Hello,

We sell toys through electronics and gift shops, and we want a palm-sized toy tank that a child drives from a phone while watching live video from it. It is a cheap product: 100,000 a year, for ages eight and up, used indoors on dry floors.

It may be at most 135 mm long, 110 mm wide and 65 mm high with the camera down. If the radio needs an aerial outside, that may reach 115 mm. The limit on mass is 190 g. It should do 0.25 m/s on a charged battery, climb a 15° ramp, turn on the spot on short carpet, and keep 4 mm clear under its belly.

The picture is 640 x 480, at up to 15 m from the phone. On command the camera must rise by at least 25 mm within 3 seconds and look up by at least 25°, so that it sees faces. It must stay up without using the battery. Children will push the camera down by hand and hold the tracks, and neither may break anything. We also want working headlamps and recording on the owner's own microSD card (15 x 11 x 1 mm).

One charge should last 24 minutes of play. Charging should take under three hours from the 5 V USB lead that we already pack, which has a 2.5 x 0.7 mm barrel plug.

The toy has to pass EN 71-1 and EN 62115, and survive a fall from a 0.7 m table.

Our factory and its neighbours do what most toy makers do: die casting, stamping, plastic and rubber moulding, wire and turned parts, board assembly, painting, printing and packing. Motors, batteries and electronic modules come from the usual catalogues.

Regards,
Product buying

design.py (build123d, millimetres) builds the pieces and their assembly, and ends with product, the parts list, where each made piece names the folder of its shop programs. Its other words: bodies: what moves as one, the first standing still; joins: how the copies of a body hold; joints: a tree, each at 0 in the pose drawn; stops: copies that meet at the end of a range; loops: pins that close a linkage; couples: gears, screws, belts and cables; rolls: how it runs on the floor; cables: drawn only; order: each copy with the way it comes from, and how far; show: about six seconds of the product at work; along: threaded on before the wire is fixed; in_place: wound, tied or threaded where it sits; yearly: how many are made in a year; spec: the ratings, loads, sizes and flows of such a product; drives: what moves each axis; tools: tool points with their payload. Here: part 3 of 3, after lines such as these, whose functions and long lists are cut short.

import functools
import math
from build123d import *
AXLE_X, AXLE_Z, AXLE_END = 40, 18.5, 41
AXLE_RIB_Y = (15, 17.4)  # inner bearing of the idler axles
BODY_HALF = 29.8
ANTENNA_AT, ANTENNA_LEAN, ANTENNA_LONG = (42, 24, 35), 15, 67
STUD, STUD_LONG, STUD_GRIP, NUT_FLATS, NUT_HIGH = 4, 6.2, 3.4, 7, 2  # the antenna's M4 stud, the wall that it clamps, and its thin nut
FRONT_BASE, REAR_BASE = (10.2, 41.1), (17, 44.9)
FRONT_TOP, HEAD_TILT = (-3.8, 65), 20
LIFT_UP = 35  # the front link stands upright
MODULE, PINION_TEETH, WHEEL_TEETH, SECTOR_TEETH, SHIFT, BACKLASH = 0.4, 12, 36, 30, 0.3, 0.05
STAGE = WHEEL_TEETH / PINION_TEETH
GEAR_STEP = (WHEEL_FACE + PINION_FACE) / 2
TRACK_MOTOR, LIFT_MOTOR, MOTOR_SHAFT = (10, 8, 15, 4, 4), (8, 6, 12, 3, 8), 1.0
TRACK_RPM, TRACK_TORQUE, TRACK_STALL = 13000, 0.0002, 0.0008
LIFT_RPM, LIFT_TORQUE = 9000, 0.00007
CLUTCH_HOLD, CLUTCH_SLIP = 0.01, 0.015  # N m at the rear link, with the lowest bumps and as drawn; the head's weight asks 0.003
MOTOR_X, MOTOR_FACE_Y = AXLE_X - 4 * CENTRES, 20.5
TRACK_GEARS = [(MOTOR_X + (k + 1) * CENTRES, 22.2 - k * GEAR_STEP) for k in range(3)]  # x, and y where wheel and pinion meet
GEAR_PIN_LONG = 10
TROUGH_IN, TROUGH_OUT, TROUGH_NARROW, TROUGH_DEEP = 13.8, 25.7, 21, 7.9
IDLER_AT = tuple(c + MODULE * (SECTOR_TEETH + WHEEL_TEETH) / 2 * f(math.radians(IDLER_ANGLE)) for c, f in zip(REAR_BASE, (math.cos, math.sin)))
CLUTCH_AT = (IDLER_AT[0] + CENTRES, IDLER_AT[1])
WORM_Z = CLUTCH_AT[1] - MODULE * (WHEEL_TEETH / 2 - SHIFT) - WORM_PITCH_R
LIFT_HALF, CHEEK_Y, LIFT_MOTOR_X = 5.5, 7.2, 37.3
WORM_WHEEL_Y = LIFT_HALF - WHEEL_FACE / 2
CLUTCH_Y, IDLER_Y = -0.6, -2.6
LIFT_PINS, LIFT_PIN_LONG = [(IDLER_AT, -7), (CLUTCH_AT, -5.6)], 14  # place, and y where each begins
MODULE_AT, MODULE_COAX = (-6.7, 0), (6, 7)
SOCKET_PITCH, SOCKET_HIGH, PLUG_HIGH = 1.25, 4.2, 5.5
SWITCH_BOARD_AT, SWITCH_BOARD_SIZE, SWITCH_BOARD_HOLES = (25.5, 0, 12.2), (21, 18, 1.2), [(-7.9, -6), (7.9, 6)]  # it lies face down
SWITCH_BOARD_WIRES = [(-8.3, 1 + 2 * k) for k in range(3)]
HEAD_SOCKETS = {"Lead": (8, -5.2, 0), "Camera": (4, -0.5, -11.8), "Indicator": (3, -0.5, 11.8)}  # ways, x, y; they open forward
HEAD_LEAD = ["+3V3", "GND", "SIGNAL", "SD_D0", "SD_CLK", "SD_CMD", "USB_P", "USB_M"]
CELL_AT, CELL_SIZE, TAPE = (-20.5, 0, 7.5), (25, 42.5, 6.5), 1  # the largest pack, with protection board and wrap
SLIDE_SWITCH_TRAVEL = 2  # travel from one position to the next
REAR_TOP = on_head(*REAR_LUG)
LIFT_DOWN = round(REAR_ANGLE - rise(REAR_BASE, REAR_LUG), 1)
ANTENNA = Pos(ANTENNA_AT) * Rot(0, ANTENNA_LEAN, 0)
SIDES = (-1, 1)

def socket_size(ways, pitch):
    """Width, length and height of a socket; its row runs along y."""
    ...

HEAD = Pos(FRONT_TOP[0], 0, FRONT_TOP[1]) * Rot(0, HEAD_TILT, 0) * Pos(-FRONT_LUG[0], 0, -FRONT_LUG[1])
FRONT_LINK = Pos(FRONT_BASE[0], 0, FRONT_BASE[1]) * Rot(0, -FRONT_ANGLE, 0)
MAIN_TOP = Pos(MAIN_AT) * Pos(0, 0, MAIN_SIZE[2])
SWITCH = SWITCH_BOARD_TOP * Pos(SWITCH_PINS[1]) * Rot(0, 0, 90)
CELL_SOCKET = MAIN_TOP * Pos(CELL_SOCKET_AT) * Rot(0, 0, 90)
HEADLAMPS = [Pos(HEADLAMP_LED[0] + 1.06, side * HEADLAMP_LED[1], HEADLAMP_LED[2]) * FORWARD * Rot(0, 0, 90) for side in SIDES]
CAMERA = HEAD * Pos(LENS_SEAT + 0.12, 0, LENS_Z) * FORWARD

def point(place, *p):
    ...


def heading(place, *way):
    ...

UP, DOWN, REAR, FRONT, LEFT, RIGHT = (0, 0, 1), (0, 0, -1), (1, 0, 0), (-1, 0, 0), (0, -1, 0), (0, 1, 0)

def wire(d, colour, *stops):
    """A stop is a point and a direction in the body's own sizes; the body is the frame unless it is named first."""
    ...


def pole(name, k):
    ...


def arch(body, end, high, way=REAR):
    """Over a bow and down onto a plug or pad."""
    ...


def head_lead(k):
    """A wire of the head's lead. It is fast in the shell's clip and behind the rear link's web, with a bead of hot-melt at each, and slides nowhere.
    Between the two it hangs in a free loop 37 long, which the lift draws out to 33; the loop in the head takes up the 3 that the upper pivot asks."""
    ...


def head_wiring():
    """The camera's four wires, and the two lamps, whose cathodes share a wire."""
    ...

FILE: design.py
def wiring():
    """Each lead from the shell lies in a loop, so that the shell lifts by 60 with all plugs in."""
    wires = head_wiring() + [head_lead(k) for k in range(len(HEAD_LEAD))]
    for k, colour in enumerate(("red", "black")):
        way = 2 * k - 1
        for side, name in zip(SIDES, ("left", "right")):
            x, y = MOTOR_X + way * 0.28 * TRACK_MOTOR[0], MOTOR_FACE_Y - TRACK_MOTOR[2] - 2
            wires.append(wire(0.6, colour, ((x, side * y, AXLE_Z), (0, -side, 0)), ((x, side * (y - 2.4), AXLE_Z + 2.4), UP), ((x, side * (y - 2.4), 22.4), UP), ((x, side * y, 24.7), (0, side, 0)),
                              ((x, side * 8.5, 25.6), (0, side, 0.4)), ((x - 1, side * 14, 30.2), (-0.5, side * 0.6, 0.6)), *arch("frame", pole(name, k), 2.6, FRONT)))
            lead = point(HEADLAMPS[side > 0], way * 1.27, 0, -2)
            turn = [((-30, -19, 29 + 0.6 * k), REAR), ((-27, -16, 29 + 0.6 * k), RIGHT), ((-30, -13, 29 + 0.6 * k), FRONT), ((-40.5, -13, 29.5 + 0.6 * k), FRONT),
                    ((-43.6, -10, 30 + 0.6 * k), RIGHT), ((-43.6, 8, 31 + 0.6 * k), RIGHT)] if side < 0 else [
                ((-44, 11, 33.5 + 0.6 * k), LEFT), ((-44, -6, 33.5 + 0.6 * k), LEFT), ((-42, -8, 33.5 + 0.6 * k), REAR), ((-40, -6, 33.5 + 0.6 * k), RIGHT), ((-41.8, 12, 32.6 + 0.6 * k), RIGHT)]
            wires.append(wire(0.5, colour, (lead, REAR), *turn, *arch("frame", pole("lamps", 2 * (side > 0) + k), 2.2)))
        z = WORM_Z + way * 0.28 * LIFT_MOTOR[0]
        wires.append(wire(0.6, colour, ((LIFT_MOTOR_X + LIFT_MOTOR[2] + 2, LIFT_HALF, z), REAR), ((54, 8.3, z), (0, 1, 0)), ((51.3, 11.1, z), FRONT), ((38, 11.1, 27.6 + 0.7 * k), FRONT),
                          ((12, 11.1, 27.6 + 0.7 * k), FRONT), ((-2, 11.7, 35.6 + 0.7 * k), FRONT), ((-18, 11.7, 35.6 + 0.7 * k), FRONT), ((-20.2 - 0.7 * k, 11.4, 33.6), DOWN), *arch("frame", pole("lift", k), 2.4)))
        x, y, z = point(CELL_SOCKET, 0, way, socket_size(2, 2)[2] + PLUG_HIGH - SOCKET_HIGH)
        wires.append(wire(0.9, colour, ((x, -CELL_SIZE[1] / 2, CELL_AT[2] + 3), (0, -1, 0)), ((x, -26.3, 17), UP), ((x, -26.3, z), UP), *arch("frame", (x, y, z), 3, (0, 1, 0))))
    for k, colour in enumerate(("red", "yellow", "black")):
        x, y = SWITCH_BOARD_AT[0] + SWITCH_BOARD_WIRES[k][0], -SWITCH_BOARD_WIRES[k][1]
        wires.append(wire(0.6, colour, ((x, y, SWITCH_BOARD_AT[2]), UP), ((15.3, y - 2, 20), (-0.3, -0.2, 1)), ((10, y - 4.5, 26.3), (-1, -0.2, 0.4)), *arch("frame", pole("switch", 2 - k), 2.4, FRONT)))
    coax = point(MAIN_TOP * Pos(MODULE_AT), MODULE_COAX[0] + 1, MODULE_COAX[1], 2.4)
    y, down = ANTENNA_AT[1], heading(ANTENNA, *DOWN)
    wires.append(wire(0.8, "grey", (point(ANTENNA, 0, 0, 0), down), (point(ANTENNA, 0, 0, -STUD_LONG), down), ((37.8, y, 27), FRONT), ((31, y, 29), FRONT), ((-25, 21, 29), FRONT), ((-28.5, 17.5, 29), LEFT), ((-25, 14, 29), REAR),
                      ((-19, 14, 28), REAR), ((-15.5, 10.5, 27), LEFT), (coax, FRONT)))
    return wires


# ---------------------------------------------------------------- Product

def made(folder, material, finish):
    return {"folder": folder, "material": material, "finish": finish}


def bought(name, material, finish, grams):
    return {"bought": name, "material": material, "finish": finish, "grams": grams}


def copies(name, *numbers):
    return [f"{name}-{n}" for n in numbers]


def hinge(name, at, on="frame", axis=(0, 1, 0), **more):
    return {"name": name, "type": "hinge", "on": on, "moves": more.pop("moves", name), "at": list(at), "axis": list(axis), **more}


def put(what, way=None, travel=30):
    return {"put": what if isinstance(what, list) else [what], **({"from": list(way), "travel": travel} if way else {})}


def rolled_in(what, x):
    """A gear is lowered against the pinion before it and rolls down on it into its seat."""
    return {"put": [what], "turn": {"at": [x - MODULE * WHEEL_TEETH / 2, 0, AXLE_Z], "axis": [0, -1, 0], "angle": 18}, "path": [[0.85, 0, 0.55], [0, 0, 25]]}


def plugged(*names):
    """Plugs come down through the head's open roof and slide rearward into their sockets."""
    return {"put": [f"{name} plug-1" for name in names], "path": [[3.3 * v for v in heading(HEAD, *FRONT)], [15 * v for v in HEAD_UP]]}


def group(name, *steps):
    return {"group": name, "steps": list(steps)}


def pivot(at, y=0.0):
    return [at[0], y, at[1]]


WHITE, BLACK, GREY = "#f4f5f8 plastic", "#101114 plastic", "#6a6d70 plastic"
ACETAL, WIRE, AXLE_WIRE = "acetal (POM)", "cold-heading steel C10C", "bolt steel 23MnB4"
TRACK_MOTOR_NAME = "brushed DC motor M20, 10 x 8 x 15, 3.7 V, 13000 rpm under load, 0.5 A stalled, knurled shaft"
LIFT_MOTOR_NAME = "brushed DC motor K10, 8 x 6 x 12, 3.7 V, 9000 rpm under load, 0.15 A stalled, knurled shaft"
SWITCH_NAME = "slide switch SPDT, 8.5 x 3.7, 2 mm travel, lever 4"
CAMERA_NAME = "USB camera module 640 x 480, UVC, MJPEG encoder on its own PCB, 3.3 V 0.3 W"
ANTENNA_NAME = "2.4 GHz whip antenna, M4 bulkhead foot, U.FL pigtail"
LEADS = {"Motor": 2, "Switch": 3, "Lamp": 4, "Head": 8}
HEAD_UP = heading(HEAD, *UP)
TRACK_RATIO, TRACK_EFFICIENCY = STAGE ** 4, 0.95 ** 4
LIFT_RATIO, LIFT_EFFICIENCY = WHEEL_TEETH * STAGE ** 2 * SECTOR_TEETH / PINION_TEETH, 0.4 * 0.95 ** 4

bodies, joints, couples, joins, track_steps = {"frame": []}, [], [], [], []
for n, side, name in ((1, -1, "left"), (2, 1, "right")):
    train = [*copies("Compound gear", 2 * n - 1, 2 * n), f"Final gear-{n}"]
    bodies |= {f"{name} track": [f"Drive shaft-{n}", f"Output gear-{n}", f"Drum-{n}", f"Wheel-{n}"], f"{name} idler": [f"Idler axle-{n}", f"Drum-{n + 2}", f"Wheel-{n + 2}"],
               f"{name} rotor": [f"Track motor shaft-{n}", f"Motor pinion-{n}"], **{f"{name} gear {k + 1}": [train[k]] for k in range(3)}}
    joints += [hinge(f"{name} {part}", (x, side * y, AXLE_Z), axis=(0, -1, 0)) for part, x, y in
               [("track", AXLE_X, TROUGH_NARROW), ("idler", -AXLE_X, BODY_HALF - 1), ("rotor", MOTOR_X, MOTOR_FACE_Y), *((f"gear {k + 1}", *at) for k, at in enumerate(TRACK_GEARS))]]
    chain = [(f"{name} track", f"Output gear-{n}"), *((f"{name} gear {k + 1}", train[k]) for k in (2, 1, 0)), (f"{name} rotor", f"Motor pinion-{n}")]
    couples += [{"follows": b[0], "drive": a[0], "ratio": -STAGE, "between": [b[1], a[1]]} for a, b in zip(chain, chain[1:])]
    couples += [{"follows": f"{name} idler", "drive": f"{name} track", "between": [f"Wheel-{n + 2}", f"Wheel-{n}"], "belt": f"Belt-{n}"}]
    joins += [[f"Motor pinion-{n}", f"Track motor shaft-{n}", "press"], [f"Output gear-{n}", f"Drive shaft-{n}", "press"], [f"Drum-{n}", f"Drive shaft-{n}", "press"],
              [f"Drum-{n + 2}", f"Idler axle-{n}", "press"], [f"Wheel-{n}", f"Drum-{n}", "glue"], [f"Wheel-{n + 2}", f"Drum-{n + 2}", "glue"], [f"Headlamp LED-{n}", "Upper shell-1", "glue"]]
    out = (0, side, 0)
    track_steps += [group(f"{name} motor", put([f"Track motor-{n}", f"Track motor shaft-{n}"]), put(f"Motor pinion-{n}", out, 8)), put(f"@{name} motor", UP)]
    for k, (x, _) in enumerate(TRACK_GEARS):
        track_steps += [group(f"{name} stage {k + 1}", put(f"Gear pin-{3 * n - 2 + k}"), put(train[k], out, 10)), rolled_in(f"@{name} stage {k + 1}", x)]
    track_steps += [group(f"{name} output", put(f"Drive shaft-{n}"), put(f"Output gear-{n}", (0, -side, 0), 14)), rolled_in(f"@{name} output", AXLE_X)]

product = {
    "name": "WiFi camera tank",
    "yearly": 100000,
    "pieces": {
        "Chassis": made("chassis", "ABS", WHITE),
        "Upper shell": made("upper_shell", "ABS", WHITE),
        "Hump glazing": made("hump_glazing", "ABS", BLACK),
        "Grille": made("grille", "ABS", GREY),
        **{f"{side.title()} {name}": made(f"{side}_{folder}", material, finish) for side in ("left", "right") for name, folder, material, finish in
           (("vent", "vent", "ABS", "#85888a plastic"), ("headlamp lens", "headlamp", "PC", "#5e3c12 plastic"), ("rear lens", "rear_lamp", "PC", "#b01818 plastic"), ("pod", "pod", "ABS", BLACK))},
        "Wheel": made("wheel", "ABS", BLACK),
        "Drum": made("drum", "ABS", BLACK),
        "Belt": made("belt", "rubber EPDM", "black rubber"),
        "Drive shaft": made("drive_shaft", AXLE_WIRE, "nickel"),
        "Idler axle": made("idler_axle", AXLE_WIRE, "nickel"),
        "Base pivot pin": made("base_pivot_pin", WIRE, "nickel"),
        "Lift pivot pin": made("lift_pivot_pin", WIRE, "nickel"),
        "Front pivot pin": made("front_pivot_pin", WIRE, "nickel"),
        "Rear pivot pin": made("rear_pivot_pin", WIRE, "nickel"),
        "Gearbox half": made("gearbox_half", "ABS", GREY),
        **{name: made(name.lower().replace(" ", "_"), ACETAL, "#efeadc plastic") for name in ("Motor pinion", "Compound gear", "Final gear", "Output gear", "Worm", "Clutch wheel", "Clutch pinion", "Idler gear")},
        **{name: made(name.lower().replace(" ", "_"), "ABS", WHITE) for name in ("Lift case", "Lift lid", "Front link", "Head floor", "Head cap")},
        "Rear link": made("rear_link", ACETAL, WHITE),
        "Head housing": made("head_housing", "ABS", BLACK),
        **{name: made(name.lower().replace(" ", "_"), "FR4", "green") for name in ("Main board", "Switch board", "Head board")},
        "Track motor": bought(TRACK_MOTOR_NAME, "steel", "zinc steel", 4.8),
        "Track motor shaft": bought(TRACK_MOTOR_NAME, "steel", "steel", 0.1),
        "Lift motor": bought(LIFT_MOTOR_NAME, "steel", "zinc steel", 2.3),
        "Lift motor shaft": bought(LIFT_MOTOR_NAME, "steel", "steel", 0.1),
        "Antenna": bought(ANTENNA_NAME, "TPE", BLACK, 3.5),
        "Antenna stud": bought(ANTENNA_NAME, "brass", "brass", 2.4) | {"threads": [{"male": True, "d": STUD, "pitch": 0.7, "from": [0, 0, 0], "to": [0, 0, -STUD_LONG]}]},
        "Antenna nut": {"bought": "ISO4035 M4"},
        "Camera": bought(CAMERA_NAME, "PC", BLACK, 1.1),
        "Camera lens": bought(CAMERA_NAME, "glass", "#8a3038 plastic", 0.02),
        "Headlamp LED": bought("LED 3 mm white, 3 V 5 mA", "epoxy", "clear", 0.12),
        "Signal LED": bought("LED 3 mm green, water-clear, 2.1 V 5 mA", "epoxy", "clear", 0.12),
        "Power LED": bought("LED 3 mm red, water-clear, 2 V 5 mA", "epoxy", "clear", 0.12),
        "Card socket": bought("microSD socket, push-push, Hirose DM3AT", "stainless steel", "steel", 0.5),
        "WiFi module": bought("WiFi module ESP32-S3-WROOM-1U-N8R2, 3.3 V 0.8 W", "nickel silver", "nickel", 2.6),
        **{f"{name} {part}": bought(f"PicoBlade 1.25 mm {part}, {ways} ways, keyed, 1 A", "PA6", "#e9e2cc plastic", round(0.04 + 0.025 * ways, 2)) for name, ways in LEADS.items() for part in ("socket", "plug")},
        **{f"{name} {part}": bought(f"JST SH 1 mm {part}, side entry, {ways} ways, keyed, 1 A", "PA6", "#e9e2cc plastic", round(0.03 + 0.015 * ways, 2))
           for name, (ways, _, _) in HEAD_SOCKETS.items() for part in ("socket", "plug")},
        **{f"Cell {part}": bought(f"JST PH 2 mm {part}, 2 ways, keyed, 2 A", "PA6", "#e9e2cc plastic", 0.15) for part in ("socket", "plug")},
        "Cell": bought("lithium polymer pouch cell 652540, 3.7 V 450 mAh, 10 C, 42.5 long with its protection board, which reads its own thermistor", "foil pouch, lithium polymer", "silver foil", 12),
        "Foam tape": bought("double-sided foam tape 18 x 30 x 1", "foam", "white foam", 0.1),
        "Slide switch": bought(SWITCH_NAME, "zinc steel", "zinc steel", 0.24),
        "Slide switch lever": bought(SWITCH_NAME, "pom", BLACK, 0.04),
        "Charge socket": bought("DC barrel socket 2.5 x 0.7, upright, for boards, 12 V 1 A", "pbt", BLACK, 0.3),
        "Gear pin": {"bought": f"ISO2338 1.5x{GEAR_PIN_LONG}"},
        "Lift pin": {"bought": f"ISO2338 1.5x{LIFT_PIN_LONG}"},
        "Long screw": {"bought": "TAPPING 2x8"},
        "Screw": {"bought": "TAPPING 2x6"},
        "Small screw": {"bought": "TAPPING 1.7x5"},
    },
    "bodies": bodies | {
        "rear link": ["Rear link-1"],
        "front link": ["Front link-1", "Front pivot pin-1"],
        "head": ["Head floor-1", "Head housing-1", "Head cap-1", "Rear pivot pin-1", "Camera-1", "Camera lens-1", "Signal LED-1", "Power LED-1", "Head board-1", "Card socket-1",
                 *[f"{name} {part}-1" for name in HEAD_SOCKETS for part in ("socket", "plug")], *copies("Small screw", 5, 6, 7, 8)],
        "lift idler": ["Idler gear-1"],
        "clutch": ["Clutch pinion-1", "Clutch wheel-1"],  # they turn as one, but slip at the stops and when the head is forced
        "lift gear": ["Compound gear-6"],
        "worm wheel": ["Compound gear-5"],
        "lift rotor": ["Lift motor shaft-1", "Worm-1"],
        "switch": ["Slide switch lever-1"],
    },
    "joins": joins + [
        *[[f"{name}-1", "Upper shell-1", "glue"] for name in ("Hump glazing", "Grille", *(f"{side} {part}" for side in ("Left", "Right") for part in ("vent", "headlamp lens", "rear lens", "pod")))],
        ["Base pivot pin-1", "Lift case-1", "press"], ["Lift pivot pin-1", "Lift case-1", "press"],
        ["Worm-1", "Lift motor shaft-1", "press"], ["Front pivot pin-1", "Front link-1", "press"], ["Rear pivot pin-1", "Head floor-1", "press"],
        *[[f"{name}-1", "Head housing-1", "glue"] for name in ("Camera", "Signal LED", "Power LED")],
        ["Head cap-1", "Head housing-1", "press"], ["Head cap-1", "Head floor-1", "press"],
        *[join for name in HEAD_SOCKETS for join in ([f"{name} socket-1", "Head board-1", "solder"], [f"{name} plug-1", f"{name} socket-1", "press"])],
        ["Card socket-1", "Head board-1", "solder"],
        ["Slide switch-1", "Switch board-1", "solder"], ["Charge socket-1", "Switch board-1", "solder"], ["WiFi module-1", "Main board-1", "solder"],
        *[join for name, n in (("Motor", 1), ("Motor", 2), ("Motor", 3), ("Switch", 1), ("Lamp", 1), ("Head", 1), ("Cell", 1))
          for join in ([f"{name} socket-{n}", "Main board-1", "solder"], [f"{name} plug-{n}", f"{name} socket-{n}", "press"])],  # plugs hold by their friction locks and pull out by hand
        ["Foam tape-1", "Chassis-1", "glue"], ["Cell-1", "Foam tape-1", "glue"],
    ],
    "joints": joints + [
        hinge("lift", pivot(REAR_BASE), moves="rear link", range=[LIFT_DOWN, LIFT_UP]),
        hinge("head", pivot(REAR_TOP), on="rear link"),
        hinge("front link", pivot(FRONT_BASE)),
        hinge("lift idler", pivot(IDLER_AT, IDLER_Y)),
        hinge("clutch", pivot(CLUTCH_AT, CLUTCH_Y)),
        hinge("lift gear", pivot(IDLER_AT, WORM_WHEEL_Y - GEAR_STEP)),
        hinge("worm wheel", pivot(CLUTCH_AT, WORM_WHEEL_Y)),
        hinge("lift rotor", (LIFT_MOTOR_X, LIFT_HALF, WORM_Z), axis=REAR),
        {"name": "switch", "type": "slide", "on": "frame", "moves": "switch", "at": point(SWITCH, 0, 0, 3), "axis": [0, -1, 0], "range": [0, SLIDE_SWITCH_TRAVEL]},
    ],
    "stops": [{"joint": "lift", "at": LIFT_DOWN, "between": ["Head floor-1", "Upper shell-1"]}, {"joint": "lift", "at": LIFT_UP, "between": ["Rear link-1", "Lift case-1"]}],
    "loops": [{"between": ["front link", "head"], "at": pivot(FRONT_TOP), "axis": [0, 1, 0]}],
    "couples": couples + [
        {"follows": "lift idler", "drive": "lift", "ratio": -SECTOR_TEETH / WHEEL_TEETH, "between": ["Idler gear-1", "Rear link-1"]},
        {"follows": "clutch", "drive": "lift idler", "ratio": -STAGE, "between": ["Clutch pinion-1", "Idler gear-1"]},
        {"follows": "lift gear", "drive": "clutch", "ratio": -STAGE, "between": ["Compound gear-6", "Clutch wheel-1"]},
        {"follows": "worm wheel", "drive": "lift gear", "ratio": -STAGE, "between": ["Compound gear-5", "Compound gear-6"]},
        {"follows": "lift rotor", "drive": "worm wheel", "ratio": WHEEL_TEETH, "between": ["Worm-1", "Compound gear-5"]},
    ],
    "drives": [
        *[{"joint": f"{name} track", "by": [f"Track motor-{n}", f"Track motor shaft-{n}"], "rated": round(TRACK_TORQUE * TRACK_RATIO * TRACK_EFFICIENCY, 4),
           "peak": round(TRACK_STALL * TRACK_RATIO * TRACK_EFFICIENCY, 4), "speed": round(6 * TRACK_RPM / TRACK_RATIO), "brake": False} for n, name in ((1, "left"), (2, "right"))],
        {"joint": "lift", "by": ["Lift motor-1", "Lift motor shaft-1"], "rated": min(CLUTCH_HOLD, LIFT_TORQUE * LIFT_RATIO * LIFT_EFFICIENCY), "peak": CLUTCH_SLIP,
         "speed": round(6 * LIFT_RPM / LIFT_RATIO), "brake": False},
    ],
    "tools": [{"on": "Camera-1", "at": point(CAMERA, 0, 0, 3), "payload_kg": 0}],
    "rolls": {"along": [-1, 0, 0], "wheels": [["left track", "Wheel-1"], ["right track", "Wheel-2"], ["left idler", "Wheel-3"], ["right idler", "Wheel-4"]]},
    # Rails:  VBAT, 3.0 to 4.2 V, 1.9 A at most: cell, 2 A resettable fuse and a P-channel switch on the main board. It feeds the three bridges and the converters.
    #         +3V3, 0.7 A at most: an MT3608 steps VBAT up to 4.7 V and a TLV62569 down again, so it holds when a spent cell sags to 2.5 V as both tracks start.
    #         It feeds WiFi module, camera, card and lamps.
    # Left, right and lift motor (0.5, 0.5 and 0.15 A stalled): a DRV8837 bridge each (1.8 A), two wires, 1 A plug. No brakes or encoders; the worm holds the head.
    # A resettable fuse before each track's bridge holds 0.2 A (the rated load takes 0.16) and trips on a locked wheel; the lift's clutch slips before its motor stalls.
    # Camera (USB), card and the two head lamps: eight wires up the rear link, with a plug at each end; camera and lamps have their own plugs on the head board.
    # Headlamps: two wires each to one 4-way plug. Antenna: coaxial lead to the module.
    # Stop: the slide switch opens the P-channel switch, which cuts all drives, and connects the charge socket; three wires.
    # Charging: 5 V from a USB lead to a BQ21040 on the switch board, 4.2 V and 0.25 A. It shuts off over 6.6 V and bears 30 V; a diode blocks a reversed plug.
    "cables": wiring(),
    "order": [
        put("Chassis-1"),
        *[{"put": [f"Idler axle-{n}"], "path": [[0, (AXLE_RIB_Y[0] - AXLE_END - 0.5) * side, 0], [0, 0, 30]]} for n, side in ((1, -1), (2, 1))],
        put("Drum-3", LEFT, 20), put("Drum-4", RIGHT, 20),  # while an anvil can still back the axles' heads
        group("switch board", put("Switch board-1"), put(["Slide switch-1", "Slide switch lever-1"], DOWN, 10), put("Charge socket-1", DOWN, 10)),
        put("@switch board", UP), put(copies("Small screw", 3, 4), UP),
        put("Foam tape-1", UP), put("Cell-1", UP),
        group("gearbox", put("Gearbox half-1"), *track_steps, put("Gearbox half-2", UP), put(copies("Screw", 5, 6), UP), put(copies("Screw", 7, 8), DOWN),
              put("Drum-1", LEFT, 15), put("Drum-2", RIGHT, 15)),  # closed and run on the bench; an anvil backs the shafts' inner ends
        put("@gearbox", UP), put(copies("Long screw", 1, 2, 3, 4), UP),
        group("main board", put("Main board-1"), put(["WiFi module-1", *copies("Motor socket", 1, 2, 3), "Switch socket-1", "Lamp socket-1", "Head socket-1", "Cell socket-1"], UP, 10)),
        put("@main board", UP), put(copies("Screw", 1, 2, 3, 4), UP),
        put([*copies("Motor plug", 1, 3), "Switch plug-1", "Cell plug-1"], UP, 15),
        group("lift", put("Lift case-1"), put("Lift pivot pin-1", LEFT), put(copies("Lift pin", 1, 2), RIGHT),
              *[put(f"{name}-1", RIGHT) for name in ("Rear link", "Idler gear", "Clutch pinion", "Clutch wheel")], put("Compound gear-6", RIGHT),
              group("lift motor", put(["Lift motor-1", "Lift motor shaft-1"]), put("Worm-1", FRONT, 12)), put("@lift motor", RIGHT),
              put("Compound gear-5", RIGHT), put("Lift lid-1", RIGHT), put(copies("Small screw", 1, 2), RIGHT),
              put("Front link-1", heading(FRONT_LINK, *REAR), 15), put("Base pivot pin-1", LEFT)),
        group("head board", put("Head board-1"), put(["Card socket-1", *[f"{name} socket-1" for name in HEAD_SOCKETS]], HEAD_UP, 10)),
        group("head housing", put("Head housing-1"), *[{"put": parts, "path": [[far * v for v in heading(HEAD, *REAR)], [-20 * v for v in HEAD_UP]]} for parts, far in
                                                       ((["Signal LED-1", "Power LED-1"], 4.5), (["Camera-1", "Camera lens-1"], 3.6))]),
        group("top", put("Upper shell-1"),
              put(["Grille-1", "Left vent-1", "Right vent-1", "Left headlamp lens-1", "Right headlamp lens-1"], FRONT, 15),
              put("Hump glazing-1", UP), put(["Left rear lens-1", "Right rear lens-1"], REAR, 15), put("Left pod-1", LEFT, 10), put("Right pod-1", RIGHT, 10),
              {"put": copies("Headlamp LED", 1, 2), "path": [[8, 0, 0], [0, 0, -30]]}, put("Antenna nut-1", DOWN), put(["Antenna-1", "Antenna stud-1"], heading(ANTENNA, *UP), 25),
              {"put": ["@lift"], "path": [[0, 0, -21], [22, 0, -42]]}, put(copies("Long screw", 7, 8, 9, 10), DOWN),
              put("Head floor-1", HEAD_UP), put(["Front pivot pin-1", "Rear pivot pin-1"], LEFT, 35),
              put("@head board", HEAD_UP, 15), put(copies("Small screw", 5, 6), HEAD_UP, 15),
              plugged("Lead"),  # end on, 5 x 2.8, it has passed the link's lower window, 5.8 x 4.3
              put("@head housing", HEAD_UP), put(copies("Small screw", 7, 8), HEAD_UP, 15), plugged("Camera", "Indicator"), put("Head cap-1", HEAD_UP, 15)),
        put(["Motor plug-2", "Lamp plug-1", "Head plug-1"], UP, 15),  # on their leads' loops, while the shell is held above
        put("@top", UP, 40), put(copies("Long screw", 5, 6), DOWN, 35),
        put(copies("Wheel", 1, 3), LEFT, 20), put(copies("Wheel", 2, 4), RIGHT, 20),
        {"put": copies("Belt", 1, 2), "in_place": "opened"},  # they are endless, and are stretched over the flanges
    ],
    "show": [
        {"move": {"lift": LIFT_DOWN}, "seconds": 1},
        {"move": {"roll": 160}, "seconds": 1.6},
        {"light": True, "move": {"lift": LIFT_UP}, "seconds": 1.6},
        {"move": {"roll": 0}, "seconds": 1.6},
        {"move": {"lift": 0}, "seconds": 0.6},
    ],
    "spec": {"size": [120, 97, 100], "grams": 168, "volts": 3.7, "watts": 3.5, "run_hours": 0.4},
}
